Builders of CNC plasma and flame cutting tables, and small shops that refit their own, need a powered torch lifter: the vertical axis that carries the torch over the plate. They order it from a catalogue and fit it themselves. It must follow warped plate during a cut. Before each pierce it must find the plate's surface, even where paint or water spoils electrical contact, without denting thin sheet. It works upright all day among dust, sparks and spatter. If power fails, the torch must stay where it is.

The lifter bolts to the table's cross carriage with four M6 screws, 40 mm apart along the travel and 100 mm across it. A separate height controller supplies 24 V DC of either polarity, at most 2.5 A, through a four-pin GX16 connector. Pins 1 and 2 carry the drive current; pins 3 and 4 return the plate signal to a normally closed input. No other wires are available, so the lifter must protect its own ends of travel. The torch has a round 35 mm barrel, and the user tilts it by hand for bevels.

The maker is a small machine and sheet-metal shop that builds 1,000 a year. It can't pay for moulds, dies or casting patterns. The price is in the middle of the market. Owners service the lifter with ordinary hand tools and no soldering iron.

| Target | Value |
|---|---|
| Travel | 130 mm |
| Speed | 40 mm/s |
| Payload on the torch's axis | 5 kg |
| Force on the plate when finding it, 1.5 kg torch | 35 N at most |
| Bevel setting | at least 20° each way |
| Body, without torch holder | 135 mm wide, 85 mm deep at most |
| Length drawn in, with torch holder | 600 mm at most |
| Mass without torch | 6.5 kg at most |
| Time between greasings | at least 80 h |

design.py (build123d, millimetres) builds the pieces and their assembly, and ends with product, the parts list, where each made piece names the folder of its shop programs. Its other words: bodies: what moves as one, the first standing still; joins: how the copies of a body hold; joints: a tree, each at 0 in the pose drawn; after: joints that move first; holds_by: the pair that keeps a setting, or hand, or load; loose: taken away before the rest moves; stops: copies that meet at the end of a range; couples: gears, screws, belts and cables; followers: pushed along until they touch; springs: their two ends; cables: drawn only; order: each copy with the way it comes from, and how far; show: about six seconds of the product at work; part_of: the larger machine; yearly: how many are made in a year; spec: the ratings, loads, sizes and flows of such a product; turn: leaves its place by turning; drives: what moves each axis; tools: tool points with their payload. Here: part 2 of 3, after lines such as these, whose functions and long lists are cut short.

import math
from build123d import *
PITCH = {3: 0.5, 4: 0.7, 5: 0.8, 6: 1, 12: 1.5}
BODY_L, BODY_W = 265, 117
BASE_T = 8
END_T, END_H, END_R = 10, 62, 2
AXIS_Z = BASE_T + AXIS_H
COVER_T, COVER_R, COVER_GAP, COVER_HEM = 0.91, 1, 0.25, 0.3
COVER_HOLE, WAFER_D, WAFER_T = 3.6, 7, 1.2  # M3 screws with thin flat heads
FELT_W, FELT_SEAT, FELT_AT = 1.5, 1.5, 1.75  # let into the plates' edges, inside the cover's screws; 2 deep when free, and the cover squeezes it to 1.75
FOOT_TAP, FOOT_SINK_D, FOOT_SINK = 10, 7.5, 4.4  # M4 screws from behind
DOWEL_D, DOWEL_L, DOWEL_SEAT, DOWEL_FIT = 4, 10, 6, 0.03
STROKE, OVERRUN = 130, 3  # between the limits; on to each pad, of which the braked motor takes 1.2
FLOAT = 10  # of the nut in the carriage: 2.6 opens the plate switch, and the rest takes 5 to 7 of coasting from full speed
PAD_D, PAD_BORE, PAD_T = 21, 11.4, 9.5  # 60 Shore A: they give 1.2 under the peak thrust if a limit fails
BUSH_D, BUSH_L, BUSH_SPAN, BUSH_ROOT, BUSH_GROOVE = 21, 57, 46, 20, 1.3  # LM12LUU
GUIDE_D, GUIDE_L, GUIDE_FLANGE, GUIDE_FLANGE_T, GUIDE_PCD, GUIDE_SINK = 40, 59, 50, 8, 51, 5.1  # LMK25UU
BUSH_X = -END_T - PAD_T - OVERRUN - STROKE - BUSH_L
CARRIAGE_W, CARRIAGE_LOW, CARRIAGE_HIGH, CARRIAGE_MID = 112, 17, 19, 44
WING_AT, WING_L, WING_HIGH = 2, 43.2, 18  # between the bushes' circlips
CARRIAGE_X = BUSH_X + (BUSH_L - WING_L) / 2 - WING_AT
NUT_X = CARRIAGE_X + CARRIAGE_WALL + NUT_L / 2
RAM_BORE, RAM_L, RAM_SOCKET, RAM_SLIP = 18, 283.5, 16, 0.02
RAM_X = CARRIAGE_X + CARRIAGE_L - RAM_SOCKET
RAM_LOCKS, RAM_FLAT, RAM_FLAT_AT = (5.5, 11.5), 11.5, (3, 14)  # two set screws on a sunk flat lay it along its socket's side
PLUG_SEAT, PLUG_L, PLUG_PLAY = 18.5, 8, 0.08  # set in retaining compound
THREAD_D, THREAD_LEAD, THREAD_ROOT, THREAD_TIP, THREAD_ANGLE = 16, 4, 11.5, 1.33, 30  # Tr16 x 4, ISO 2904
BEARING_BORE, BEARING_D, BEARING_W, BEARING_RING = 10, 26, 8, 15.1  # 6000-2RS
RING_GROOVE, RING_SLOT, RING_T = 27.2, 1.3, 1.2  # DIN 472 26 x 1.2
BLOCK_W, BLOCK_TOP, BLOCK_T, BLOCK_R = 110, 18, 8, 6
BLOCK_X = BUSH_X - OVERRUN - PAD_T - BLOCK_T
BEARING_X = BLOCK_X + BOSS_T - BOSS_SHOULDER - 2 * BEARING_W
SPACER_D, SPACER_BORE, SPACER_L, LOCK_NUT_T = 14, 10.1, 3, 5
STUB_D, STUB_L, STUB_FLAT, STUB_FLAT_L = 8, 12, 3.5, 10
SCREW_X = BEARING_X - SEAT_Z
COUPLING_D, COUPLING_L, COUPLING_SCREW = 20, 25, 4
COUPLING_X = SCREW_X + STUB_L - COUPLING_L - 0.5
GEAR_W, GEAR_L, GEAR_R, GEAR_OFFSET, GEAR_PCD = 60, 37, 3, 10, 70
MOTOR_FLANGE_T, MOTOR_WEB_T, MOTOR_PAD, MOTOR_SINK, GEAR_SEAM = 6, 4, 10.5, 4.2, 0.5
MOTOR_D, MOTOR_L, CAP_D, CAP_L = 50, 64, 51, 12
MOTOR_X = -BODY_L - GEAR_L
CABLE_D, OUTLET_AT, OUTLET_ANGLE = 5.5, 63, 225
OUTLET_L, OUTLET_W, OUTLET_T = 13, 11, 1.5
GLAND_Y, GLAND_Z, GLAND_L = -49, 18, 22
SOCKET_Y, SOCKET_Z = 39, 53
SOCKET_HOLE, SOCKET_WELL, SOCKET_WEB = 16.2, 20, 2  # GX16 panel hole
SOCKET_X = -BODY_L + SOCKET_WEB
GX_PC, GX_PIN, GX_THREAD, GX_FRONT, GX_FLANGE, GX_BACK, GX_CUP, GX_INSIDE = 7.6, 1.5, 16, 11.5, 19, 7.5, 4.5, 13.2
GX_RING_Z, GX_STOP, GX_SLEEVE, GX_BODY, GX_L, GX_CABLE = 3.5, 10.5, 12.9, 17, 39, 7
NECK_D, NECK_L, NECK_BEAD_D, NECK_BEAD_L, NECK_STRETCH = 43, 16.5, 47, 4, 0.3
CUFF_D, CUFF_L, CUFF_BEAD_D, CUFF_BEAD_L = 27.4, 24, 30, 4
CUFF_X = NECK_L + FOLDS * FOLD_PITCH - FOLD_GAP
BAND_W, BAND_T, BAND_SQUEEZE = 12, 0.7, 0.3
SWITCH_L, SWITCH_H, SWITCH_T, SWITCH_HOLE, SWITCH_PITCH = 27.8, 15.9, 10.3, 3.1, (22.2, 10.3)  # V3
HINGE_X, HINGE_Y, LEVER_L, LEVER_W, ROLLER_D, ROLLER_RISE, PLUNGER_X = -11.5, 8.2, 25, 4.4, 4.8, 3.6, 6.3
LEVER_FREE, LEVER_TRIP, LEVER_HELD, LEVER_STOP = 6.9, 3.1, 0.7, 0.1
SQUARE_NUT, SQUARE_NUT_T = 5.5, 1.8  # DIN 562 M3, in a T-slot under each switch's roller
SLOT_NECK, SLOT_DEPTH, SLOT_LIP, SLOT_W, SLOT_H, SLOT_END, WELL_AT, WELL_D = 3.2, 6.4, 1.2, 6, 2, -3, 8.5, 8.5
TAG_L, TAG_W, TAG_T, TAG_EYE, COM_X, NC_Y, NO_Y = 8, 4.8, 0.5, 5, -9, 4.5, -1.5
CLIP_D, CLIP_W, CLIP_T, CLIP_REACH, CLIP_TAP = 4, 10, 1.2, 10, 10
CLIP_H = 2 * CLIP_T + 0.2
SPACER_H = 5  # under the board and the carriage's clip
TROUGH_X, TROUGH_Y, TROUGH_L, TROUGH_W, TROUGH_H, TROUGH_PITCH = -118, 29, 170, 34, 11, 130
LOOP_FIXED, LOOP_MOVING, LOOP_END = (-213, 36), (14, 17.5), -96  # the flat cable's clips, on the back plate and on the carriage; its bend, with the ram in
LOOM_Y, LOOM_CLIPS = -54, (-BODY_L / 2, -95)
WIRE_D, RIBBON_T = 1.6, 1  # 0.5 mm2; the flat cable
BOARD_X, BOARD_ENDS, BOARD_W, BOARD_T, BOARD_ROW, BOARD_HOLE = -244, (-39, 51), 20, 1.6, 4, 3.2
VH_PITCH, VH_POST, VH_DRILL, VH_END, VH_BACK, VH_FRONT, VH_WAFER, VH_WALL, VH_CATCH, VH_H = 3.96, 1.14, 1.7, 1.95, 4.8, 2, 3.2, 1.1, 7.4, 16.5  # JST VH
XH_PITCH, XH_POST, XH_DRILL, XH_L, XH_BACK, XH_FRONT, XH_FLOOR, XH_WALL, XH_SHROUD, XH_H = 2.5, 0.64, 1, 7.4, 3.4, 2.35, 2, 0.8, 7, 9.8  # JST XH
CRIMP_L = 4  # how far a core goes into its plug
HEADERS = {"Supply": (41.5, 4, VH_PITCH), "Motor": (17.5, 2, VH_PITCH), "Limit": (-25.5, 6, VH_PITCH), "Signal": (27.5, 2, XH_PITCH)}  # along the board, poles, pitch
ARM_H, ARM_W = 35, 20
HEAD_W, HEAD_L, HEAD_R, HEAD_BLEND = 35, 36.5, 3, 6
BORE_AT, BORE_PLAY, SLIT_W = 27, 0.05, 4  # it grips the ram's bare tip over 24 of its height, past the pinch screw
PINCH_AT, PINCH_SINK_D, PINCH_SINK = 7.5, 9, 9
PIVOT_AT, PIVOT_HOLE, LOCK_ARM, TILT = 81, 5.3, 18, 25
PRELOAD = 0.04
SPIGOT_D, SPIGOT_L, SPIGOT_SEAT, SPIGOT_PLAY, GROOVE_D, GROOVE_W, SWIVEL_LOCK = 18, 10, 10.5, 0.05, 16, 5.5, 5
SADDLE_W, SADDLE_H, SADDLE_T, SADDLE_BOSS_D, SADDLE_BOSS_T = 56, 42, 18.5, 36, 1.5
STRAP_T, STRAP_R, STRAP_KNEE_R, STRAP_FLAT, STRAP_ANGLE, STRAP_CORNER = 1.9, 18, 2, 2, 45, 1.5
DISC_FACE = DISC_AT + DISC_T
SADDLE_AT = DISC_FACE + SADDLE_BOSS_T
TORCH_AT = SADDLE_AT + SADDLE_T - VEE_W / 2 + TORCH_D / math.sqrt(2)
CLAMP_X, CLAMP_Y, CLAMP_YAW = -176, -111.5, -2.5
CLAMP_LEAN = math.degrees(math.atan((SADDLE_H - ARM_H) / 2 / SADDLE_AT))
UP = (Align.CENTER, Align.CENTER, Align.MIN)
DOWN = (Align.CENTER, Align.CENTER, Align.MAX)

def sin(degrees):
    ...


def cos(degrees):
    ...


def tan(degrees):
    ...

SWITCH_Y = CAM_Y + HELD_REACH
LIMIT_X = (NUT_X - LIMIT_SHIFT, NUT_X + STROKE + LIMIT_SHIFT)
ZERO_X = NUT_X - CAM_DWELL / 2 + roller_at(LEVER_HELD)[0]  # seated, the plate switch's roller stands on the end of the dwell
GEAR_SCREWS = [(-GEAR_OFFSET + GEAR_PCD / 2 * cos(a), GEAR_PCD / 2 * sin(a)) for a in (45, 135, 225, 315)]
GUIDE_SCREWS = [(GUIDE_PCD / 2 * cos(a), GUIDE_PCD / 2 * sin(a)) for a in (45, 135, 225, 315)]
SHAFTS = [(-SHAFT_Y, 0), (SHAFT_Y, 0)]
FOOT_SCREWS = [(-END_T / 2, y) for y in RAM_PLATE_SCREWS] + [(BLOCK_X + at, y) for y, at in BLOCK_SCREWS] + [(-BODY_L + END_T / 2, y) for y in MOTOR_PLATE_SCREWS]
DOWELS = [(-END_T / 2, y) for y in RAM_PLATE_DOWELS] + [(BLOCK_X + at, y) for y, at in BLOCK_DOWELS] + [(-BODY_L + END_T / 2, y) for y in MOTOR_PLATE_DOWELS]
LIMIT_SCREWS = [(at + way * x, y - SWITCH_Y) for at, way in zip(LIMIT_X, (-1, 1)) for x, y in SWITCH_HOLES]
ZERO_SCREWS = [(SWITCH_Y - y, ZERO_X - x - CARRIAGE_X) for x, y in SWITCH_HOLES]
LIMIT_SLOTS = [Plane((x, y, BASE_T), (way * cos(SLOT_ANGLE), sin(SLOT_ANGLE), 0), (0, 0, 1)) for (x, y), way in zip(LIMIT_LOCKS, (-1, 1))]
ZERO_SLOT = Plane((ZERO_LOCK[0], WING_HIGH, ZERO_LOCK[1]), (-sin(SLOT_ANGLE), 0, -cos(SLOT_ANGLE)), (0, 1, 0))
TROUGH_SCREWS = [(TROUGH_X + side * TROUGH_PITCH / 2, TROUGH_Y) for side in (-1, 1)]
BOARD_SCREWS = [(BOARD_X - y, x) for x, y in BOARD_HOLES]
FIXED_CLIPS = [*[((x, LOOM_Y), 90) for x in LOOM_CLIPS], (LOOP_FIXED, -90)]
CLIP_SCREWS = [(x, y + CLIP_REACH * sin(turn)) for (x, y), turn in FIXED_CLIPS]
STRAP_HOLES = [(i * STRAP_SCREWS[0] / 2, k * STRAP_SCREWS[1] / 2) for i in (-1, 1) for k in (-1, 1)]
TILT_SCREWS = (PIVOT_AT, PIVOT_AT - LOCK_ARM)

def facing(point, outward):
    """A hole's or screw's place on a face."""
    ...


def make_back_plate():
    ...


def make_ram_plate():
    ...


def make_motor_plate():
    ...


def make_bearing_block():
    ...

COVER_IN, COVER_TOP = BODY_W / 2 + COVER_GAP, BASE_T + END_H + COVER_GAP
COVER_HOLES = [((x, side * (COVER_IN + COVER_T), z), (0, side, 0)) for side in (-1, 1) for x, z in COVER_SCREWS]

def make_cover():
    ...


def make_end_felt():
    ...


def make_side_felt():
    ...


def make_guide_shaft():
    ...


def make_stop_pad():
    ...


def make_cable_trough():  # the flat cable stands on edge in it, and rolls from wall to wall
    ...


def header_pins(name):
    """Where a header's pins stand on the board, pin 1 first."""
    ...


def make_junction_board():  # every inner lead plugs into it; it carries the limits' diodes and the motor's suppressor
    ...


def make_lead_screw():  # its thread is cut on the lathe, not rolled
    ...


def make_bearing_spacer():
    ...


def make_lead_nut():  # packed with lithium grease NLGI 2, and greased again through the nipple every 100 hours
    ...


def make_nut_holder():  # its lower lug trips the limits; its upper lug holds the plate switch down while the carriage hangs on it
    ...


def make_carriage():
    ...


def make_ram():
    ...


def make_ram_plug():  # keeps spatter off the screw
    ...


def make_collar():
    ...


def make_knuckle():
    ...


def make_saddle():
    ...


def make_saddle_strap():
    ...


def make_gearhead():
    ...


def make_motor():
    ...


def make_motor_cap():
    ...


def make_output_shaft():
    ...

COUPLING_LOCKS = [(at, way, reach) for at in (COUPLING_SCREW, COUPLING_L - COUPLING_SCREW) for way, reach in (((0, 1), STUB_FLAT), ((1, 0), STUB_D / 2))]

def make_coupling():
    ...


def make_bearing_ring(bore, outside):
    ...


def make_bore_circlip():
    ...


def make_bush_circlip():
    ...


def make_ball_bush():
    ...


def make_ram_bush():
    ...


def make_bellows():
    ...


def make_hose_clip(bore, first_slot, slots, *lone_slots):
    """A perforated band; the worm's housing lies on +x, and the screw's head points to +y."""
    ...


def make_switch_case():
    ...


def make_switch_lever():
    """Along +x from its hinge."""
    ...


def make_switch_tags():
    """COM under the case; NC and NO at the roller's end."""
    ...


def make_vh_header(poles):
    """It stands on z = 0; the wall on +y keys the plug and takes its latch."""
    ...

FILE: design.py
def make_vh_plug(poles):
    hook, arm = VH_FRONT + VH_WALL + 0.1, VH_FRONT + VH_WALL + 0.7
    with BuildPart() as plug:
        with Locations((0, -VH_BACK, VH_WAFER)):
            Box((poles - 1) * VH_PITCH + 2 * VH_END, VH_BACK + VH_FRONT - 0.1, VH_H - VH_WAFER, align=(Align.CENTER, Align.MIN, Align.MIN))
        with BuildSketch(Plane.YZ):  # the latch
            Polygon((0, 13.5), (0, 12.5), (arm, 12.5), (arm, VH_CATCH - 0.1), (hook, VH_CATCH - 0.1), (arm, VH_CATCH - 2), (arm + 0.8, VH_CATCH - 2),
                    (arm + 0.8, VH_H), (arm, VH_H), (arm, 13.5), align=None)
        extrude(amount=2.5, both=True)
        with GridLocations(VH_PITCH, 0, poles, 1):
            Box(VH_POST + 0.06, VH_POST + 0.06, VH_H - CRIMP_L - 1, align=UP, mode=Mode.SUBTRACT)
        with Locations((0, 0, VH_H)), GridLocations(VH_PITCH, 0, poles, 1):
            Box(2.8, 2.8, CRIMP_L, align=DOWN, mode=Mode.SUBTRACT)
    return plug.part


def make_xh_header():
    with BuildPart() as header:
        with Locations((0, -XH_BACK)):
            Box(XH_L, XH_BACK + XH_FRONT, XH_SHROUD, align=(Align.CENTER, Align.MIN, Align.MIN))
        with Locations((0, XH_WALL - XH_BACK, XH_FLOOR)):
            Box(XH_L - 2 * XH_WALL, XH_BACK + XH_FRONT - 2 * XH_WALL, XH_SHROUD, align=(Align.CENTER, Align.MIN, Align.MIN), mode=Mode.SUBTRACT)
        with Locations((0, XH_FRONT, XH_FLOOR + 1)), GridLocations(XH_PITCH + 1, 0, 2, 1):  # the slots for the plug's keys
            Box(1, 3 * XH_WALL, XH_SHROUD, align=UP, mode=Mode.SUBTRACT)
        with Locations((0, 0, -3.4)), GridLocations(XH_PITCH, 0, 2, 1):
            Box(XH_POST, XH_POST, 8.8, align=UP)
    return header.part


def make_xh_plug():
    with BuildPart() as plug:
        with Locations((0, XH_WALL - XH_BACK, XH_FLOOR)):
            Box(XH_L - 2 * XH_WALL, XH_BACK + XH_FRONT - 2 * XH_WALL, XH_H - XH_FLOOR, align=(Align.CENTER, Align.MIN, Align.MIN))
        with Locations((0, XH_FRONT - XH_WALL, XH_FLOOR + 1.2)), GridLocations(XH_PITCH + 1, 0, 2, 1):  # its keys
            Box(0.8, 2 * XH_WALL, XH_H - XH_FLOOR - 1.2, align=UP)
        with GridLocations(XH_PITCH, 0, 2, 1):  # its contacts grip the posts
            Box(XH_POST - 0.04, XH_POST - 0.04, XH_H - CRIMP_L - 0.3, align=UP, mode=Mode.SUBTRACT)
        with Locations((0, 0, XH_H)), GridLocations(XH_PITCH, 0, 2, 1):
            Box(1.9, 2.2, CRIMP_L, align=DOWN, mode=Mode.SUBTRACT)
    return plug.part


def make_grease_nipple():
    with BuildPart() as nipple:
        add(shank(6, 5.5, 0.1))
        with BuildSketch():
            RegularPolygon(3.5, 6, major_radius=False, rotation=30)
        extrude(amount=3)
        with BuildSketch(Plane.XZ):
            Polygon((0, 3), (3, 3), (2.45, 4.4), (2.45, 5.8), (3.25, 6.8), (3.25, 7.9), (1.6, 10.5), (0, 10.5), align=None)
        revolve(axis=Axis.Z)
        with Locations((0, 0, 10.5)):
            Cylinder(1, 1, mode=Mode.SUBTRACT)
            with Locations((0, 0, -0.9)):  # the ball that closes it
                Sphere(0.9)
        with Locations((0, 0, 3)):
            Cylinder(1.25, 8.5, align=DOWN, mode=Mode.SUBTRACT)
    return nipple.part


def make_socket_shell():
    with BuildPart() as shell:
        with Locations((0, 0, -GX_BACK)):
            Cylinder(GX_THREAD / 2, GX_BACK + GX_FRONT, align=UP)
        chamfer(shell.edges().sort_by(Axis.Z)[-1], 0.4)
        Cylinder(GX_FLANGE / 2, 2.5, align=DOWN)
        Hole(GX_INSIDE / 2)
        with Locations((0, GX_INSIDE / 2)):  # the slot for the plug's key
            Box(2.2, 1.2, GX_FRONT + 1, align=UP, mode=Mode.SUBTRACT)
    return shell.part


def make_socket_insert():
    with BuildPart() as insert:
        with Locations((0, 0, -GX_BACK)):
            Cylinder(GX_INSIDE / 2, GX_BACK + 1, align=UP)
        with PolarLocations(GX_PC / 2, 4, 45):
            Hole(GX_PIN / 2)
    return insert.part


def make_socket_pins():
    with BuildPart() as pins:
        with BuildSketch(Plane.XY.offset(-GX_BACK - GX_CUP)):
            with PolarLocations(GX_PC / 2, 4, 45):
                Circle(GX_PIN / 2)
        extrude(amount=GX_CUP + GX_BACK + GX_FRONT - 2)
    return pins.part


def make_socket_nut():
    with BuildPart() as nut:
        with BuildSketch(Plane.XY.offset(SOCKET_WEB)):
            RegularPolygon(9, 6, major_radius=False)
            Circle(GX_THREAD / 2 + 0.04, mode=Mode.SUBTRACT)
        extrude(amount=2)
    return nut.part


def make_plug_body():
    back = GX_STOP + 3.7
    with BuildPart() as body:
        Cylinder(GX_SLEEVE / 2, back, align=UP)
        with Locations((0, 0, GX_STOP + 0.2)):  # keeps the ring on
            Cylinder(GX_SLEEVE / 2 + 0.7, 1.3, align=UP)
        with Locations((0, GX_SLEEVE / 2 - 0.2)):  # the key
            Box(1.8, 0.9, GX_STOP, align=UP)
        with BuildSketch(Plane.XZ):
            Polygon((0, back), (GX_BODY / 2, back), (GX_BODY / 2, GX_L - 17), (GX_CABLE / 2 + 2, GX_L - 7), (GX_CABLE / 2 + 2, GX_L), (0, GX_L), align=None)
        revolve(axis=Axis.Z)
        with Locations((0, 0, GX_L - 3.5)):  # the cable clamp's ears
            Box(GX_BODY, 5, 5)
            Box(GX_BODY + 1, 1.2, 8, mode=Mode.SUBTRACT)
        with Locations(*[facing((side * (GX_BODY / 2 - 1.6), 2.5, GX_L - 3.5), (0, 1, 0)) for side in (-1, 1)]):
            Cylinder(1.5, 1.2, align=UP)
        Hole(GX_CABLE / 2)
        Hole(GX_SLEEVE / 2 - 0.7, back)
    return body.part


def make_plug_ring():
    with BuildPart() as ring:
        with BuildSketch(Plane.XY.offset(GX_RING_Z)):
            Circle(GX_FLANGE / 2)
            with PolarLocations(GX_FLANGE / 2, 30):  # the grip
                Rectangle(0.7, 0.8, mode=Mode.SUBTRACT)
        extrude(amount=GX_STOP + 3.6 - GX_RING_Z)
        Hole(GX_THREAD / 2 + 0.04, GX_STOP + 1.6)
        Hole(GX_SLEEVE / 2 + 0.1)
    return ring.part


def make_plug_insert():
    with BuildPart() as insert:
        with BuildSketch(Plane.XY.offset(0.4)):
            Circle(GX_SLEEVE / 2 - 0.7)
            with PolarLocations(GX_PC / 2, 4, 45):
                Circle(GX_PIN / 2 + 0.03, mode=Mode.SUBTRACT)
        extrude(amount=GX_STOP + 2)
    return insert.part


def make_gland():
    with BuildPart() as gland:
        with BuildSketch():
            RegularPolygon(7.5, 6, major_radius=False)
        extrude(amount=3.5)
        with Locations((0, 0, GLAND_L)):
            Cylinder(8.35, GLAND_L - 5.5, align=DOWN)
        fillet(gland.edges().sort_by(Axis.Z)[-1], 2.3)
        Cylinder(12 / 2, 16)
        Hole(CABLE_D / 2 + 0.1)
    return gland.part


def make_round_spacer(size):
    with BuildPart() as spacer:
        Cylinder(size, SPACER_H, align=UP)
        Hole(size / 2 + 0.1)
    return spacer.part


def make_cable_clip():
    loop = CLIP_D / 2 + CLIP_T
    with BuildPart() as clip:
        with BuildSketch(Plane.XZ):
            Rectangle(CLIP_REACH + CLIP_W / 2, CLIP_H, align=Align.MIN)
            with Locations((0, loop)):
                Circle(loop)
                Circle(CLIP_D / 2, mode=Mode.SUBTRACT)
        extrude(amount=CLIP_W / 2, both=True)
        fillet(clip.edges().filter_by(Axis.Z).group_by(Axis.X)[-1], 4)
        with Locations((CLIP_REACH, 0)):
            Hole(2.2)
    return clip.part


# ---------------------------------------------------------------- standard fasteners


def shank(size, length, point=0.12):
    with BuildPart() as rod:
        Cylinder(size / 2, length, align=DOWN)
        chamfer(rod.edges().sort_by(Axis.Z)[0], point * size)
    return rod.part


def hex_socket(across, top, depth):
    with BuildSketch(Plane.XY.offset(top)) as key:
        RegularPolygon(across / 2, 6, major_radius=False)
    extrude(key.sketch, -depth, mode=Mode.SUBTRACT)


def make_cap_screw(size, length):
    head, key = {4: (7, 3), 5: (8.5, 4)}[size]
    with BuildPart() as screw:
        Cylinder(head / 2, size, align=UP)
        chamfer(screw.edges().sort_by(Axis.Z)[-1], 0.09 * size)
        add(shank(size, length))
        hex_socket(key, size, 0.55 * size)
    return screw.part


def make_set_screw(size, length):
    with BuildPart() as screw:
        add(shank(size, length))
        hex_socket(size / 2, 0, 0.39 * length)
    return screw.part


def make_button_screw(size, length):
    head, height, key = {3: (5.7, 1.65, 2), 4: (7.6, 2.2, 2.5)}[size]
    with BuildPart() as screw:
        Cylinder(head / 2, height, align=UP)
        fillet(screw.edges().sort_by(Axis.Z)[-1], 0.84 * height)
        add(shank(size, length))
        hex_socket(key, height, 0.64 * height)
    return screw.part


SPRING_WASHER_T = 1.2


def make_wafer_screw():
    with BuildPart() as screw:
        Cylinder(WAFER_D / 2, WAFER_T, align=UP)
        fillet(screw.edges().sort_by(Axis.Z)[-1], 0.4)
        add(shank(3, 8))
        for plane in (Plane.XZ, Plane.YZ):  # the cross recess
            with BuildSketch(plane):
                Polygon((-1.8, WAFER_T), (-0.5, WAFER_T - 1.9), (0.5, WAFER_T - 1.9), (1.8, WAFER_T), align=None)
            extrude(amount=0.4, both=True, mode=Mode.SUBTRACT)
    return screw.part


def make_spring_washer():
    with BuildPart() as washer:
        Cylinder(3.5, SPRING_WASHER_T, align=UP)
        Hole(3.5 - SPRING_WASHER_T)
        with Locations(Location((3.5, 0, SPRING_WASHER_T / 2), (30, 0, 0))):  # the slanting split
            Box(3.5, 0.244, 4 * SPRING_WASHER_T, mode=Mode.SUBTRACT)
    return washer.part


def make_lock_nut():
    with BuildPart() as nut:
        with BuildSketch():
            RegularPolygon(8, 6, major_radius=False)
        extrude(amount=LOCK_NUT_T)
        with BuildSketch(Plane.XZ):
            Polygon((5, 0), (8, 0), (9.3, 1), (9.3, LOCK_NUT_T - 1), (8, LOCK_NUT_T), (5, LOCK_NUT_T), align=None)
        revolve(axis=Axis.Z, mode=Mode.INTERSECT)
    return nut.part


def make_square_nut():
    with BuildPart() as nut:
        Box(SQUARE_NUT, SQUARE_NUT, SQUARE_NUT_T, align=DOWN)
        Hole(3 / 2)
    return nut.part


def make_dowel():
    with BuildPart() as dowel:
        Cylinder(DOWEL_D / 2, DOWEL_L, align=UP)
        chamfer(dowel.edges().filter_by(GeomType.CIRCLE), 0.4)
    return dowel.part


# ---------------------------------------------------------------- places


def along(x, y=0, z=0):
    """A piece's z along the ram; y and z count from the ram's axis."""
    return Location(Plane(origin=(x, y, AXIS_Z + z), x_dir=(0, 1, 0), z_dir=(1, 0, 0)))


def against(x, y=0, z=0):
    """A piece's z towards the motor."""
    return Location(Plane(origin=(x, y, AXIS_Z + z), x_dir=(0, -1, 0), z_dir=(-1, 0, 0)))


def spot(place, *point):
    return list((place * Pos(*point)).position)


UNDERSIDE = AXIS_Z - CARRIAGE_LOW
LIMIT_Z = BASE_T + SWITCH_T / 2
UPPER = Location((LIMIT_X[0], -SWITCH_Y, LIMIT_Z), (0, 180, 0))
LOWER = Location((LIMIT_X[1], -SWITCH_Y, LIMIT_Z))
ZERO = Location((ZERO_X, SWITCH_Y, AXIS_Z + WING_HIGH + SWITCH_T / 2), 180)
SWITCHES = [(UPPER, LEVER_TRIP), (LOWER, LEVER_FREE), (ZERO, LEVER_HELD)]
SLOTS = [*[Location(slot) for slot in LIMIT_SLOTS], along(CARRIAGE_X) * Location(ZERO_SLOT)]
SOCKET = against(SOCKET_X, SOCKET_Y, SOCKET_Z - AXIS_Z) * Rot(0, 0, 90)
MOVING_CLIP = Location(Plane(origin=(CARRIAGE_X + LOOP_MOVING[0], LOOP_MOVING[1], UNDERSIDE - SPACER_H), x_dir=(0, 1, 0), z_dir=(0, 0, -1)))
BOARD = Location((BOARD_X, 0, BASE_T + SPACER_H), 90)
ON_BOARD = {name: BOARD * Location((at, BOARD_ROW, BOARD_T), 180) for name, (at, _, _) in HEADERS.items()}
CLAMP = Pos(CLAMP_X, CLAMP_Y) * Rot(0, 0, CLAMP_YAW) * Rot(0, -CLAMP_LEAN, 0) * Pos(0, 0, ARM_H / 2)
BELOW = (0, 0, -1)

if __name__ == "__main__":
    m4_screw, set_screw, switch_screw, clip_screw = make_cap_screw(4, 12), make_set_screw(4, 6), make_button_screw(3, 16), make_button_screw(4, 8)
    flange_screw, shaft_screw, tilt_screw, strap_screw = make_cap_screw(5, 12), make_cap_screw(4, 16), make_cap_screw(5, 20), make_cap_screw(5, 40)
    motor_screw, swivel_screw, cover_screw, dowel = make_cap_screw(4, 45), make_set_screw(5, 12), make_wafer_screw(), make_dowel()
    guide_shaft, stop_pad, ball_bush, bush_circlip = make_guide_shaft(), make_stop_pad(), make_ball_bush(), make_bush_circlip()
    inner_ring, outer_ring = make_bearing_ring(BEARING_BORE, BEARING_RING), make_bearing_ring(BEARING_RING + 0.1, BEARING_D)
    switch_case, switch_lever, switch_tags, cable_clip = make_switch_case(), make_switch_lever(), make_switch_tags(), make_cable_clip()
    spring_washer, trough_screw, board_screw, board_spacer = make_spring_washer(), make_button_screw(3, 6), make_button_screw(3, 12), make_round_spacer(3)
    square_nut, end_felt, side_felt = make_square_nut(), make_end_felt(), make_side_felt()
    assembly = Compound(children=[
        Location() * make_back_plate(),  # Back plate-1
        along(-END_T) * make_ram_plate(),  # Ram plate-1
        along(-BODY_L) * make_motor_plate(),  # Motor plate-1
        along(BLOCK_X) * make_bearing_block(),  # Bearing block-1
        Location() * make_cover(),  # Cover-1
        *[along(x) * end_felt for x in (-END_T + FELT_AT, -BODY_L + END_T - FELT_AT)],  # End felt
        *[Pos(-BODY_L / 2, side * (COVER_IN - (FELT_SEAT + COVER_GAP) / 2), BASE_T) * side_felt for side in (-1, 1)],  # Side felt
        *[Pos(x, y, BASE_T - DOWEL_L / 2) * dowel for x, y in DOWELS],  # Dowel
        *[facing((x, y, FOOT_SINK), BELOW) * m4_screw for x, y in FOOT_SCREWS],  # Frame screw
        *[facing(*hole) * cover_screw for hole in COVER_HOLES],  # Cover screw
        *[along(BLOCK_X, y) * guide_shaft for y, _ in SHAFTS],  # Guide shaft
        *[along(0, y) * spring_washer for y, _ in SHAFTS],  # Spring washer
        *[along(SPRING_WASHER_T, y) * shaft_screw for y, _ in SHAFTS],  # Shaft screw
        *[along(x, y) * stop_pad for x in (-END_T - PAD_T, BLOCK_X + BLOCK_T) for y, _ in SHAFTS],  # Stop pad
        along(-END_T) * make_ram_bush(),  # Ram bush-1
        *[against(-END_T - GUIDE_FLANGE_T + GUIDE_SINK, y, z) * flange_screw for y, z in GUIDE_SCREWS],  # Flange screw
        along(-BODY_L) * make_gearhead(),  # Gearhead-1
        along(MOTOR_X, -GEAR_OFFSET) * make_motor(),  # Motor-1
        along(MOTOR_X - MOTOR_FLANGE_T - MOTOR_L, -GEAR_OFFSET) * make_motor_cap(),  # Motor cap-1
        along(-BODY_L) * make_output_shaft(),  # Output shaft-1
        *[against(MOTOR_X - MOTOR_FLANGE_T + MOTOR_SINK, y, z) * motor_screw for y, z in GEAR_SCREWS],  # Motor screw
        along(COUPLING_X) * make_coupling(),  # Coupling-1
        *[facing((COUPLING_X + at, y * (reach + 6), AXIS_Z + z * (reach + 6)), (0, y, z)) * set_screw for at, (y, z), reach in COUPLING_LOCKS],  # Coupling screw
        along(SCREW_X) * make_lead_screw(),  # Lead screw-1
        *[along(BEARING_X + k * BEARING_W) * inner_ring for k in range(2)],  # Bearing inner ring
        *[along(BEARING_X + k * BEARING_W) * outer_ring for k in range(2)],  # Bearing outer ring
        against(BEARING_X) * make_bore_circlip(),  # Bearing circlip-1
        against(BEARING_X) * make_bearing_spacer(),  # Bearing spacer-1
        against(BEARING_X - SPACER_L) * make_lock_nut(),  # Lock nut-1
        along(NUT_X) * make_lead_nut(),  # Lead nut-1
        along(NUT_X) * make_nut_holder(),  # Nut holder-1
        Pos(NUT_X, 0, AXIS_Z + CARRIAGE_HIGH) * make_grease_nipple(),  # Grease nipple-1
        along(CARRIAGE_X) * make_carriage(),  # Carriage-1
        *[along(BUSH_X, y) * ball_bush for y, _ in SHAFTS],  # Ball bush
        *[along(BUSH_X + (BUSH_L + side * (BUSH_SPAN - BUSH_GROOVE) - RING_T) / 2, y) * bush_circlip for side in (-1, 1) for y, _ in SHAFTS],  # Bush circlip
        along(RAM_X) * make_ram(),  # Ram-1
        along(RAM_X + RAM_L - PLUG_L) * make_ram_plug(),  # Ram plug-1
        *[Pos(RAM_X + at, 0, AXIS_Z + RAM_FLAT + 6) * set_screw for at in RAM_LOCKS],  # Ram screw
        along(0) * make_bellows(),  # Bellows-1
        along(NECK_BEAD_L + BAND_W / 2 + 0.2) * Rot(0, 0, -48) * make_hose_clip(NECK_D - BAND_SQUEEZE, 120, 26, 68),  # Neck clip-1
        against(CUFF_X + BAND_W / 2 + 0.5) * Rot(0, 0, -98) * Rot(180, 0, 0) * make_hose_clip(CUFF_D - BAND_SQUEEZE, 50, 22),  # Cuff clip-1
        *[place * switch_case for place, _ in SWITCHES[:2]],  # Microswitch
        *[place * switch_tags for place, _ in SWITCHES[:2]],  # Microswitch terminals
        *[place * Location((HINGE_X, HINGE_Y, 0), slope) * switch_lever for place, slope in SWITCHES[:2]],  # Microswitch lever
        ZERO * switch_case,  # Signal switch-1
        ZERO * switch_tags,  # Signal switch terminals-1
        ZERO * Location((HINGE_X, HINGE_Y, 0), LEVER_HELD) * switch_lever,  # Signal switch lever-1
        *[Pos(x, y, BASE_T + SWITCH_T) * switch_screw for x, y in LIMIT_SCREWS],  # Switch screw
        *[Pos(CARRIAGE_X + at, y, AXIS_Z + WING_HIGH + SWITCH_T) * switch_screw for y, at in ZERO_SCREWS],  # Switch screw
        *[place * Pos(0, 0, -SLOT_LIP) * square_nut for place in SLOTS],  # Square nut
        Pos(TROUGH_X, TROUGH_Y, BASE_T) * make_cable_trough(),  # Cable trough-1
        *[Pos(x, y, BASE_T + COVER_T) * trough_screw for x, y in TROUGH_SCREWS],  # Trough screw
        *[Location((x, y, BASE_T), turn) * cable_clip for (x, y), turn in FIXED_CLIPS],  # Cable clip
        *[Pos(x, y, BASE_T + CLIP_H) * clip_screw for x, y in CLIP_SCREWS],  # Clip screw
        MOVING_CLIP * cable_clip,  # Cable clip-4
        MOVING_CLIP * Pos(CLIP_REACH, 0, -SPACER_H) * make_round_spacer(4),  # Clip spacer-1
        MOVING_CLIP * Pos(CLIP_REACH, 0, CLIP_H) * make_button_screw(4, 16),  # Spacer screw-1
        BOARD * make_junction_board(),  # Junction board-1
        *[Pos(x, y, BASE_T) * board_spacer for x, y in BOARD_SCREWS],  # Board spacer
        *[Pos(x, y, BASE_T + SPACER_H + BOARD_T) * board_screw for x, y in BOARD_SCREWS],  # Board screw
        ON_BOARD["Supply"] * make_vh_header(4),  # Supply header-1
        ON_BOARD["Supply"] * make_vh_plug(4),  # Supply plug-1
        ON_BOARD["Motor"] * make_vh_header(2),  # Motor header-1
        ON_BOARD["Motor"] * make_vh_plug(2),  # Motor plug-1
        ON_BOARD["Limit"] * make_vh_header(6),  # Limit header-1
        ON_BOARD["Limit"] * make_vh_plug(6),  # Limit plug-1
        ON_BOARD["Signal"] * make_xh_header(),  # Signal header-1
        ON_BOARD["Signal"] * make_xh_plug(),  # Signal plug-1
        along(-BODY_L + END_T, GLAND_Y, GLAND_Z - AXIS_Z) * make_gland(),  # Cable gland-1
        SOCKET * make_socket_shell(),  # Socket shell-1
        SOCKET * make_socket_insert(),  # Socket insert-1
        SOCKET * make_socket_pins(),  # Socket pins-1
        SOCKET * make_socket_nut(),  # Socket nut-1
        SOCKET * Pos(0, 0, 1) * make_plug_body(),  # Plug body-1
        SOCKET * Pos(0, 0, 1) * make_plug_ring(),  # Plug ring-1
        SOCKET * Pos(0, 0, 1) * make_plug_insert(),  # Plug insert-1
        CLAMP * make_collar(),  # Collar-1
        CLAMP * facing((PINCH_AT, PINCH_SINK - HEAD_W / 2, 0), (0, -1, 0)) * make_cap_screw(5, 25),  # Pinch screw-1
        CLAMP * make_knuckle(),  # Knuckle-1
        *[CLAMP * facing((at, PRELOAD - ARM_W / 2, 0), (0, -1, 0)) * tilt_screw for at in TILT_SCREWS],  # Tilt screw
        *[CLAMP * facing((DISC_FACE - SWIVEL_LOCK, y * (GROOVE_D / 2 + 12), z * (GROOVE_D / 2 + 12)), (0, y, z)) * swivel_screw for y, z in ((1, 0), (0, -1))],  # Swivel screw
        CLAMP * Pos(SADDLE_AT, 0) * make_saddle(),  # Saddle-1
        CLAMP * Pos(SADDLE_AT + SADDLE_T, 0) * make_saddle_strap(),  # Saddle strap-1
        *[CLAMP * facing((SADDLE_AT + SADDLE_T + STRAP_T, y, z), (1, 0, 0)) * strap_screw for y, z in STRAP_HOLES],  # Strap screw
    ])


def copies(name, first, last=None):
    """Names of the copies 1 to first, or first to last."""
    return [f"{name}-{k}" for k in (range(first, last + 1) if last else range(1, first + 1))]


def made(folder, material, finish, **more):
    return {"folder": folder, "material": material, "finish": finish, **more}


def bought(name, material, finish, grams, **more):
    return {"bought": name, "material": material, "finish": finish, "grams": grams, **more}


def thread(male, d, pitch, start, end):
    return {"male": male, "d": d, "pitch": pitch, "from": start, "to": end}


def stainless(name):
    return {"bought": name, "finish": "stainless steel"}


def wire(d, colour, *points):
    """Each point is (x, y, z, heading), on the frame unless a body's name stands first."""
    return {"d": d, "finish": colour, "through": [[p[0], list(p[1:4]), p[4]] if isinstance(p[0], str) else ["frame", list(p[:3]), p[3]] for p in points]}


def put(names, way, travel, **more):
    return {"put": names if isinstance(names, list) else [names], "from": way, "travel": travel, **more}


def into_slot(k):
    """A square nut drops into its well, and slides under the slot's lips."""
    return {"put": [f"Square nut-{k}"], "path": [list(Plane(SLOTS[k - 1]).x_dir * WELL_AT), [0, 0, 10]]}


def lever_joint(name, on, place, slope):
    return {"name": name, "type": "hinge", "on": on, "moves": name, "at": spot(place, HINGE_X, HINGE_Y, 0),
            "axis": list(-Plane(place).z_dir), "range": [slope - LEVER_FREE, slope - LEVER_STOP]}


ALUMINIUM = "aluminium 6061-T6"
GEARMOTOR = "DC gear motor 24 V 20 W 1.4 A, 60 mm frame, 5:1, 600 rpm, 0.26 N m"
SWITCH = "roller-lever microswitch V3, changeover, solder tags, 16 A 250 V AC, 10 A 30 V DC"
SIGNAL_SWITCH = "roller-lever microswitch V3, changeover, solder tags, gold contacts, 0.1 A 30 V DC"
GX_SOCKET = "GX aviation connector, 16 mm panel socket, 4 pins, 125 V, 5 A"
GX_PLUG = "GX aviation plug GX16-4, 4 contacts, 7 mm cable, 200 V, 5 A"
PX, MX, PY, MY, PZ, MZ = [1, 0, 0], [-1, 0, 0], [0, 1, 0], [0, -1, 0], [0, 0, 1], [0, 0, -1]
ARM, ACROSS, ARM_UP = (list(way) for way in (Plane(CLAMP).x_dir, Plane(CLAMP).y_dir, Plane(CLAMP).z_dir))
NEAR, ARM_DOWN = [-v for v in ACROSS], [-v for v in ARM_UP]
PINS = [spot(SOCKET, GX_PC / 2 * cos(a), GX_PC / 2 * sin(a), -GX_BACK - GX_CUP) for a in (45, 315, 225, 135)]  # GX16-4: numbered round the circle, with the key between 4 and 1
GLAND_END = -BODY_L + END_T + GLAND_L
OUTLET = spot(along(MOTOR_X, -GEAR_OFFSET), (MOTOR_D / 2 + OUTLET_T) * cos(OUTLET_ANGLE), (MOTOR_D / 2 + OUTLET_T) * sin(OUTLET_ANGLE), -OUTLET_AT)
FLOOR_Z, CLIP_Z, LOOP_Z = BASE_T + WIRE_D / 2 + 0.2, BASE_T + CLIP_D / 2 + CLIP_T, UNDERSIDE - SPACER_H - CLIP_D / 2 - CLIP_T
LOOP_R = (TROUGH_W - RIBBON_T) / 2 - COVER_T
COM, NC, NO = (COM_X, -SWITCH_H / 2 - TAG_EYE, 0), (SWITCH_L / 2 + TAG_L, NC_Y, 0), (SWITCH_L / 2 + TAG_L, NO_Y, 0)


def contact(name, pin):
    """The crimp in a plug, and the plug's mouth above it."""
    x, y, z = spot(BOARD, *header_pins(name)[pin - 1], BOARD_T + (XH_H if name == "Signal" else VH_H))
    return [(x, y, z - CRIMP_L, PZ), (x, y, z + 1, PZ)]


def arch(name, pin, reach):
    """Up out of a plug, and over towards the bearing block."""
    crimp, mouth = contact(name, pin)
    return [crimp, mouth, (mouth[0] + reach, mouth[1], mouth[2] + reach, PX)]


def supply_core(pin):
    """From its plug to the socket's pin of the same number."""
    x, y, z = PINS[pin - 1]
    reach = (9, 15, 11, 5)[pin - 1]  # the upper pins' cores pass outside the lower ones', and core 3 outside core 4
    return [*contact("Supply", pin), (x + reach, y, z - 6, PZ), (x, y, z, MX)]


def motor_core(pin):
    """From its plug, along the foot of the bearing block, into the gland."""
    x, z = BLOCK_X - WIRE_D * pin, GLAND_Z + (2 * pin - 3) * WIRE_D / 2
    points = arch("Motor", pin, 6.5 + pin)
    return [*points, (x, points[0][1] - 3, 24, MZ), (x, 4, FLOOR_Z, MY), (x, -30, FLOOR_Z, MY), (GLAND_END + 6, GLAND_Y + 6, z - 4, [0, -1, 0.5]), (GLAND_END, GLAND_Y, z, MX)]


def limit_core(pin, lane):
    """From the limits' plug, under the bearing block's arm."""
    y = -31 - lane * WIRE_D
    return [*arch("Limit", pin, 5.5), (BLOCK_X - 6, y, 25, MZ), (BLOCK_X + 2, y, 16, [1, 0, -0.3])]


def through_clips(turn):
    """One of the lower limit's three cores, along the edge of the back plate."""
    y, z = LOOM_Y + 1.05 * cos(turn), CLIP_Z + 1.05 * sin(turn)
    return [(LIMIT_X[0] - 10, y, z, PX), *[(x + side * CLIP_W / 2, y, z, PX) for x in LOOM_CLIPS for side in (-1, 1)]]


def round_lower(tag, reach):
    """Past the lower limit, and back onto a tag at its end."""
    x, y, z = spot(LOWER, *tag)
    return [(x, LOOM_Y, CLIP_Z, PX), (x + reach, (y + LOOM_Y) / 2, z, PY), (x, y, z, MX)]


def ribbon_pair(pin):
    """From its plug, through the fixed clip and the trough, to the carriage's clip and up the carriage's back."""
    off = (2 * pin - 3) * RIBBON_T
    (x, y), clip_x, back = LOOP_FIXED, CARRIAGE_X + LOOP_MOVING[0], CARRIAGE_X + WING_AT - 2
    return [*arch("Signal", pin, 5), (BLOCK_X - 6, y - 4 + off, 21, MZ), *[(x + side * CLIP_W / 2, y, CLIP_Z + off, PX) for side in (-1, 1)],
            *[(at, TROUGH_Y + LOOP_R, LOOP_Z + off, PX) for at in (x + 3 * CLIP_W, LOOP_END)],
            ("ram", clip_x + 2 * CLIP_W, TROUGH_Y - LOOP_R, LOOP_Z + off, MX),
            *[("ram", clip_x + side * CLIP_W / 2, LOOP_MOVING[1], LOOP_Z + off, MX) for side in (1, -1)],
            ("ram", back, 25.5 + off, UNDERSIDE, PZ), ("ram", back, 25.5 + off, AXIS_Z + 10, PZ)]


def carry(start, end):
    """The turn (point, axis, angle) and the slide along x that take a piece from one place to another."""
    pairs = [(getattr(Plane(start), way), getattr(Plane(end), way)) for way in ("x_dir", "y_dir", "z_dir")]
    axis = sum((a.cross(b) for a, b in pairs), Vector()).normalized()
    angle = math.degrees(math.acos((sum(a.dot(b) for a, b in pairs) - 1) / 2))
    shift = end.position - start.position
    slide = shift.dot(axis) / axis.X
    shift -= Vector(slide, 0, 0)
    return start.position + (shift + axis.cross(shift) / tan(angle / 2)) / 2, axis, angle, slide


ON_RAM = Location(Plane(origin=(CUFF_X + CUFF_L + ARM_H / 2 + 0.5, 0, AXIS_Z), x_dir=(0, 1, 1), z_dir=(-1, 0, 0))) * Pos(-BORE_AT, 0)
FIT_ABOUT, FIT_AXIS, FIT_TURN, FIT_SLIDE = carry(CLAMP, ON_RAM)
FIT_CLEAR = FIT_SLIDE + 2 * ARM_H  # beyond the ram's tip

FITTED = {"clamp.slide": FIT_SLIDE, "clamp.turn": FIT_TURN}

product = {
    "name": "CNC cutting torch lifter, 130 mm stroke, 24 V DC",
    "yearly": 1000,
    "part_of": "CNC plasma or flame cutting table",
    "pieces": {
        "Back plate": made("back_plate", ALUMINIUM, "aluminium"),
        "Ram plate": made("ram_plate", ALUMINIUM, "aluminium"),
        "Motor plate": made("motor_plate", ALUMINIUM, "aluminium"),
        "Bearing block": made("bearing_block", ALUMINIUM, "aluminium"),
        "Cover": made("cover", "steel DC01", "#363c48 paint"),
        "Guide shaft": made("guide_shaft", "hardened shaft steel", "ground steel"),
        "Stop pad": made("stop_pad", "rubber NBR", "black rubber"),
        "Lead screw": made("lead_screw", "stainless steel 303", "stainless steel"),
        "Bearing spacer": made("bearing_spacer", "stainless steel 303", "stainless steel"),
        "Lead nut": made("lead_nut", "phosphor bronze", "bronze"),
        "Nut holder": made("nut_holder", ALUMINIUM, "hard anodised aluminium"),
        "Cable trough": made("cable_trough", "galvanised steel DX51D", "zinc steel"),
        "Junction board": made("junction_board", "FR4", "green"),
        "Carriage": made("carriage", ALUMINIUM, "aluminium"),
        "Ram": made("ram", "bearing steel 100Cr6", "chrome"),
        "Ram plug": made("ram_plug", ALUMINIUM, "aluminium"),
        "Collar": made("collar", ALUMINIUM, "anodised aluminium"),
        "Knuckle": made("knuckle", ALUMINIUM, "anodised aluminium"),
        "Saddle": made("saddle", ALUMINIUM, "anodised aluminium"),
        "Saddle strap": made("saddle_strap", "stainless steel 304", "stainless steel"),
        "Gearhead": bought(GEARMOTOR, "aluminium", "#39414f paint", 317),
        "Motor": bought(GEARMOTOR, "steel", "#2f3846 paint", 620),
        "Motor cap": bought(GEARMOTOR, "aluminium", "aluminium", 50),
        "Output shaft": bought(GEARMOTOR, "steel", "steel", 12),
        "Coupling": bought("beam coupling 8 x 8, 20 x 25, 1 N m", "aluminium", "aluminium", 16,
                           threads=[thread(False, 4, PITCH[4], [y * STUB_D / 2, z * STUB_D / 2, at], [y * COUPLING_D / 2, z * COUPLING_D / 2, at]) for at, (y, z), _ in COUPLING_LOCKS]),
        "Bearing inner ring": {"bought": "BEARING 6000"},
        "Bearing outer ring": {"bought": "BEARING 6000"},
        "Bearing circlip": bought("bore circlip DIN 472 26 x 1.2, groove 27.2 x 1.3", "spring steel", "blackened spring steel", 1.6, flexible=True),
        "Bush circlip": bought("shaft circlip DIN 471 21 x 1.2, groove 20 x 1.3", "spring steel", "blackened spring steel", 1.4, flexible=True),
        "Ball bush": bought("linear ball bush 12 x 21 x 57, long, 657 N", "bearing steel", "ground steel", 80),
        "Ram bush": bought("linear ball bush LMK25UU 25 x 40 x 59, square flange, 980 N", "bearing steel", "ground steel", 300),
        "Bellows": bought("round rod bellows, necks 40 and 25, 71 outside, 18 folds, 45 closed, 200 open", "rubber CR", "black rubber", 109),
        "Grease nipple": bought("grease nipple M6, DIN 71412 A, straight", "zinc steel", "zinc steel", 3.1, threads=[thread(True, 6, PITCH[6], [0, 0, -5.5], [0, 0, 0])]),
        "Neck clip": bought("worm-drive hose clip 32-50, band 12", "stainless steel 304", "stainless steel", 20),
        "Cuff clip": bought("worm-drive hose clip 20-32, band 12", "stainless steel 304", "stainless steel", 16),
        "End felt": bought("wool felt strip 2 x 1.5, 240 long", "wool felt", "grey", 0.2),
        "Side felt": bought("wool felt strip 2 x 1.5, 265 long", "wool felt", "grey", 0.2),
        "Microswitch": bought(SWITCH, "pbt", "black plastic", 5.6),
        "Microswitch lever": bought(SWITCH, "stainless steel 304", "stainless steel", 0.84),
        "Microswitch terminals": bought(SWITCH, "brass", "silver-plated", 0.5),
        "Signal switch": bought(SIGNAL_SWITCH, "pbt", "black plastic", 5.6),
        "Signal switch lever": bought(SIGNAL_SWITCH, "stainless steel 304", "stainless steel", 0.84),
        "Signal switch terminals": bought(SIGNAL_SWITCH, "brass", "silver-plated", 0.5),
        "Supply header": bought("pin header connector JST B4P-VH, 4 poles, 10 A", "brass pins in pa6", "white plastic", 1.2),
        "Supply plug": bought("latching plug connector JST VHR-4N with crimp contacts, 4 poles, 10 A", "brass contacts in pa6", "white plastic", 1.8),
        "Motor header": bought("pin header connector JST B2P-VH, 2 poles, 10 A", "brass pins in pa6", "white plastic", 0.6),
        "Motor plug": bought("latching plug connector JST VHR-2N with crimp contacts, 2 poles, 10 A", "brass contacts in pa6", "white plastic", 0.9),
        "Limit header": bought("pin header connector JST B6P-VH, 6 poles, 10 A", "brass pins in pa6", "white plastic", 1.8),
        "Limit plug": bought("latching plug connector JST VHR-6N with crimp contacts, 6 poles, 10 A", "brass contacts in pa6", "white plastic", 2.7),
        "Signal header": bought("pin header connector JST B2B-XH-A, 2 poles, 3 A", "brass pins in pa6", "white plastic", 0.3),
        "Signal plug": bought("keyed plug connector JST XHP-2 with crimp contacts, 2 poles, 3 A", "brass contacts in pa6", "white plastic", 0.3),
        "Cable clip": bought("nylon P-clip 4 mm, 10 wide, M4, black", "pa6", "black plastic", 0.55, flexible=True),
        "Board spacer": bought("aluminium round spacer M3 x 5, plain, outside 6", "aluminium", "aluminium", 0.27),
        "Clip spacer": bought("aluminium round spacer M4 x 5, plain, outside 8", "aluminium", "aluminium", 0.49),
        "Cable gland": {"bought": "GLAND M12", "finish": "black plastic"},
        "Socket shell": bought(GX_SOCKET, "zinc alloy, nickel plated", "nickel", 9.6, threads=[thread(True, GX_THREAD, 1, [0, 0, 0], [0, 0, GX_FRONT])]),
        "Socket insert": bought(GX_SOCKET, "phenolic", "black plastic", 1.2),
        "Socket pins": bought(GX_SOCKET, "brass, silver plated", "brass", 1),
        "Socket nut": bought(GX_SOCKET, "brass, nickel plated", "nickel", 1.4, threads=[thread(False, GX_THREAD, 1, [0, 0, SOCKET_WEB], [0, 0, SOCKET_WEB + 2])]),
        "Plug body": bought(GX_PLUG, "zinc alloy, nickel plated", "nickel", 15.2),
        "Plug ring": bought(GX_PLUG, "zinc alloy, nickel plated", "nickel", 5.8, threads=[thread(False, GX_THREAD, 1, [0, 0, GX_RING_Z], [0, 0, GX_STOP + 1.6])]),
        "Plug insert": bought(GX_PLUG, "phenolic", "black plastic", 2.6),
        # The lock nut, the motor's screws and every screw under the cover are set in medium threadlocker
        "Dowel": {"bought": "ISO2338 4x10"},
        "Lock nut": {"bought": "ISO4035 M10x1"},
        "Frame screw": stainless("ISO4762 M4x12"),
        "Motor screw": stainless("ISO4762 M4x45"),
        "Switch screw": stainless("ISO7380 M3x16"),
        "Square nut": bought("square nut DIN 562 M3, 5.5 x 1.8", "zinc steel", "zinc steel", 0.35, threads=[thread(False, 3, PITCH[3], [0, 0, -SQUARE_NUT_T], [0, 0, 0])]),
        "Board screw": stainless("ISO7380 M3x12"),
        "Trough screw": stainless("ISO7380 M3x6"),
        "Flange screw": stainless("ISO4762 M5x12"),
        "Shaft screw": stainless("ISO4762 M4x16"),
        "Tilt screw": stainless("ISO4762 M5x20"),
        "Pinch screw": stainless("ISO4762 M5x25"),
        "Strap screw": bought("socket cap screw M5x40, fully threaded", "stainless steel 304", "stainless steel", 7,
                              threads=[thread(True, 5, PITCH[5], [0, 0, 0], [0, 0, -40])]),
        "Cover screw": bought("wafer-head screw M3x8, head 7 x 1.2, cross recess", "stainless steel 304", "stainless steel", 0.7,
                              threads=[thread(True, 3, PITCH[3], [0, 0, 0], [0, 0, -8])]),
        "Spring washer": bought("spring lock washer M4, DIN 7980, square section, 4.1 x 7 x 1.2", "zinc steel", "zinc steel", 0.19),
        "Clip screw": stainless("ISO7380 M4x8"),
        "Spacer screw": stainless("ISO7380 M4x16"),
        "Coupling screw": {"bought": "ISO4026 M4x6"},
        "Ram screw": {"bought": "ISO4026 M4x6"},
        "Swivel screw": stainless("ISO4026 M5x12"),
    },
    "bodies": {
        "frame": ["Back plate-1"],
        "screw": ["Lead screw-1", "Output shaft-1", "Coupling-1", *copies("Coupling screw", 4), *copies("Bearing inner ring", 2), "Bearing spacer-1", "Lock nut-1"],
        "nut": ["Lead nut-1", "Nut holder-1", "Grease nipple-1"],
        "ram": ["Carriage-1", "Ram-1", "Ram plug-1", *copies("Ram screw", 2), *copies("Ball bush", 2), *copies("Bush circlip", 4), "Cuff clip-1",
                "Signal switch-1", "Signal switch terminals-1", *copies("Switch screw", 5, 6), "Square nut-3", "Cable clip-4", "Clip spacer-1", "Spacer screw-1"],
        "upper limit": ["Microswitch lever-1"],
        "lower limit": ["Microswitch lever-2"],
        "plate switch": ["Signal switch lever-1"],
        "collar": ["Collar-1", "Pinch screw-1"],
        "knuckle": ["Knuckle-1", *copies("Tilt screw", 2), *copies("Swivel screw", 2)],
        "saddle": ["Saddle-1", "Saddle strap-1", *copies("Strap screw", 4)],
    },
    "joins": [
        *[[name, "Back plate-1", "press"] for name in copies("Dowel", len(DOWELS))],
        ["Ram plug-1", "Ram-1", "glue"],
        ["End felt-1", "Ram plate-1", "glue"],
        ["End felt-2", "Motor plate-1", "glue"],
        *[[name, "Back plate-1", "glue"] for name in copies("Side felt", 2)],
        *[[f"Stop pad-{k}", f"Guide shaft-{2 - k % 2}", "press"] for k in range(1, 5)],
        ["Lead nut-1", "Nut holder-1", "press"],
        *[[f"{name} header-1", "Junction board-1", "solder"] for name in HEADERS],
        *[[f"{name} plug-1", f"{name} header-1", "press" if name == "Signal" else "snap"] for name in HEADERS],
        ["Neck clip-1", "Bellows-1", "clamp"],
        ["Bellows-1", "Ram bush-1", "press"],
        ["Socket insert-1", "Socket shell-1", "press"],  # it comes fixed and keyed in its shell
    ],
    "joints": [
        {"name": "lift", "type": "slide", "on": "frame", "moves": "nut", "at": [NUT_X, 0, AXIS_Z], "axis": PX, "range": [-OVERRUN, STROKE + OVERRUN]},
        {"name": "screw", "type": "hinge", "on": "frame", "moves": "screw", "at": [BEARING_X + BEARING_W, 0, AXIS_Z], "axis": MX},
        # Its weight alone hangs the carriage on the nut: 14 N with ram and clamp, less 5 N at most for the bellows, plus the torch.
        # The plate lifts no more than that when the torch lands: 24 to 29 N with a plasma torch of 1.5 kg.
        {"name": "float", "type": "slide", "on": "nut", "moves": "ram", "at": [NUT_X, 0, AXIS_Z], "axis": MX, "range": [0, FLOAT], "after": {"lift": STROKE / 2}, "holds_by": "load"},
        lever_joint("upper limit", "frame", *SWITCHES[0]),
        lever_joint("lower limit", "frame", *SWITCHES[1]),
        lever_joint("plate switch", "ram", *SWITCHES[2]),
        {"name": "clamp", "type": "turn-slide", "on": "ram", "moves": "collar", "at": list(FIT_ABOUT), "axis": PX, "about": list(FIT_AXIS), "loose": True,
         "range": {"slide": [0, FIT_CLEAR], "turn": [0, FIT_TURN]}, "after": {"clamp.slide": FIT_CLEAR}},
        {"name": "tilt", "type": "hinge", "on": "collar", "moves": "knuckle", "at": spot(CLAMP, PIVOT_AT, 0, 0), "axis": NEAR, "range": [-TILT, TILT],
         "holds_by": ["Tilt screw-2", "Collar-1"], "after": FITTED},
        {"name": "swivel", "type": "hinge", "on": "knuckle", "moves": "saddle", "at": spot(CLAMP, DISC_FACE, 0, 0), "axis": ARM,
         "holds_by": ["Swivel screw-1", "Saddle-1"], "after": FITTED},
    ],
    "stops": [
        {"joint": "lift", "at": -OVERRUN, "between": ["Ball bush-1", "Stop pad-3"]},
        {"joint": "lift", "at": STROKE + OVERRUN, "between": ["Ball bush-1", "Stop pad-1"]},
        *[{"joint": "float", "at": end, "between": ["Carriage-1", "Nut holder-1"]} for end in (0, FLOAT)],
        *[{"joint": "tilt", "at": end, "between": ["Tilt screw-2", "Collar-1"]} for end in (-TILT, TILT)],
    ],
    "couples": [{"follows": "screw", "drive": "lift", "ratio": 360 / THREAD_LEAD, "between": ["Lead screw-1", "Lead nut-1"]}],
    "followers": [{"joint": name, "between": [lever, "Nut holder-1"], "toward": -1}
                  for name, lever in (("upper limit", "Microswitch lever-1"), ("lower limit", "Microswitch lever-2"), ("plate switch", "Signal switch lever-1"))],
    "springs": [
        {"copy": "Bellows-1", "from": ["frame", [0, 0, AXIS_Z]], "to": ["ram", [CUFF_X + CUFF_L, 0, AXIS_Z]]},
    ],
    # 0.26 N m on a 4 mm lead at 35 % gives 140 N, and 270 N at the supply's 2.5 A; 600 rpm gives 40 mm/s; the thread locks itself.
    # Upright, 5 kg with ram and clamp, the seals' drag and speeding up in 50 ms ask 78 N.
    "drives": [{"joint": "lift", "by": ["Gearhead-1", "Output shaft-1"], "rated": 140, "peak": 270, "speed": 40, "brake": False}],
    "tools": [{"on": "Saddle-1", "at": spot(CLAMP, TORCH_AT, 0, 0), "payload_kg": 5}],  # the torch and its leads
    # Supply: one rail, 24 V DC of either polarity, 2.5 A, from the height controller's H-bridge, which limits the current; the machine's emergency stop cuts it.
    # Motor, 1.4 A: pin 1 (MOT+), lower limit NC-COM, red core, motor, black core, upper limit COM-NC, pin 2 (MOT-), all by way of the junction board.
    # Pin 1 positive runs the ram down. A diode across each limit lets the motor back off it, and a 33 V suppressor across the motor takes the kick as it opens.
    # A tripped limit's NO contact shorts the motor through a second diode (5 A, dying away in 20 ms). That stops the nut within 1.2, short of the pads,
    # so a search that misses the plate never opens the float.
    # Plate switch, COM-NO, held closed, to the controller's normally closed input: pins 3 (ZERO) and 4 (COM). Landing, a broken core or a loose plug opens it.
    # Its lead is a high-flex flat cable, 1 x 4, of 0.05 strands, two cores to a pole. It is sleeved in both clips and 220 long between them,
    # lies straight at each over the whole stroke, and rolls in the trough at a radius of 13.5 to 15.6; the bend is drawn as a free curve
    "cables": [
        wire(CABLE_D, "black rubber", (*OUTLET, [0.8, -0.6, -0.3]), (-325, -42, GLAND_Z - 1, [1, -0.15, 0]), (-BODY_L - 5, GLAND_Y, GLAND_Z, PX), (GLAND_END, GLAND_Y, GLAND_Z, PX)),
        *[wire(WIRE_D, f"{colour} plastic", *motor_core(pin)) for pin, colour in enumerate(("red", "black"), 1)],
        *[wire(WIRE_D, f"{colour} plastic", *supply_core(pin)) for pin, colour in enumerate(("red", "black", "yellow", "blue"), 1)],
        wire(WIRE_D, "black plastic", *limit_core(3, 0), (*spot(UPPER, *NC), PX)),
        wire(WIRE_D, "grey plastic", *limit_core(5, 1), (*spot(UPPER, *NO), PX)),
        wire(WIRE_D, "brown plastic", *limit_core(1, 2), (LIMIT_X[0] - 15, *spot(UPPER, *COM)[1:], PX), (*spot(UPPER, *COM), PX)),
        wire(WIRE_D, "orange plastic", *limit_core(2, 3), *through_clips(0), (*spot(LOWER, *COM), PX)),
        wire(WIRE_D, "white plastic", *limit_core(6, 4), *through_clips(120), *round_lower(NO, 9)),
        wire(WIRE_D, "red plastic", *limit_core(4, 5), *through_clips(240), *round_lower(NC, 12)),
        wire(RIBBON_T, "yellow rubber", *ribbon_pair(1), ("ram", *spot(ZERO, *NO), [0.3, 0.7, 0.6])),
        wire(RIBBON_T, "blue rubber", *ribbon_pair(2), ("ram", ZERO_X - SWITCH_L, SWITCH_Y + 7, AXIS_Z + WING_HIGH + 2, PY),
             ("ram", ZERO_X - SWITCH_L / 2, *spot(ZERO, *COM)[1:], PX), ("ram", *spot(ZERO, *COM), PX)),
    ],
    "order": [
        {"put": ["Back plate-1"]},
        put(copies("Dowel", len(DOWELS)), PZ, 10),
        *[into_slot(k) for k in (1, 2)],
        *[put([f"Microswitch-{k}", f"Microswitch terminals-{k}", f"Microswitch lever-{k}"], PZ, 15) for k in (1, 2)],
        put(copies("Switch screw", 4), PZ, 20),
        put(copies("Cable clip", 2), PZ, 10),  # they come on the limits' lead
        put(copies("Clip screw", 2), PZ, 15),
        put("Cable trough-1", PZ, 15),
        put(copies("Trough screw", 2), PZ, 20),
        put(copies("Board spacer", 2), PZ, 10),
        {"group": "board", "steps": [
            {"put": ["Junction board-1"]},
            put([f"{name} header-1" for name in HEADERS], PZ, 10)]},
        put("@board", PZ, 10),
        put(copies("Board screw", 2), PZ, 20),
        put("Limit plug-1", PZ, 15),
        {"group": "nut", "steps": [
            {"put": ["Nut holder-1"]},
            put("Lead nut-1", PX, 25),
            put("Grease nipple-1", PZ, 12)]},
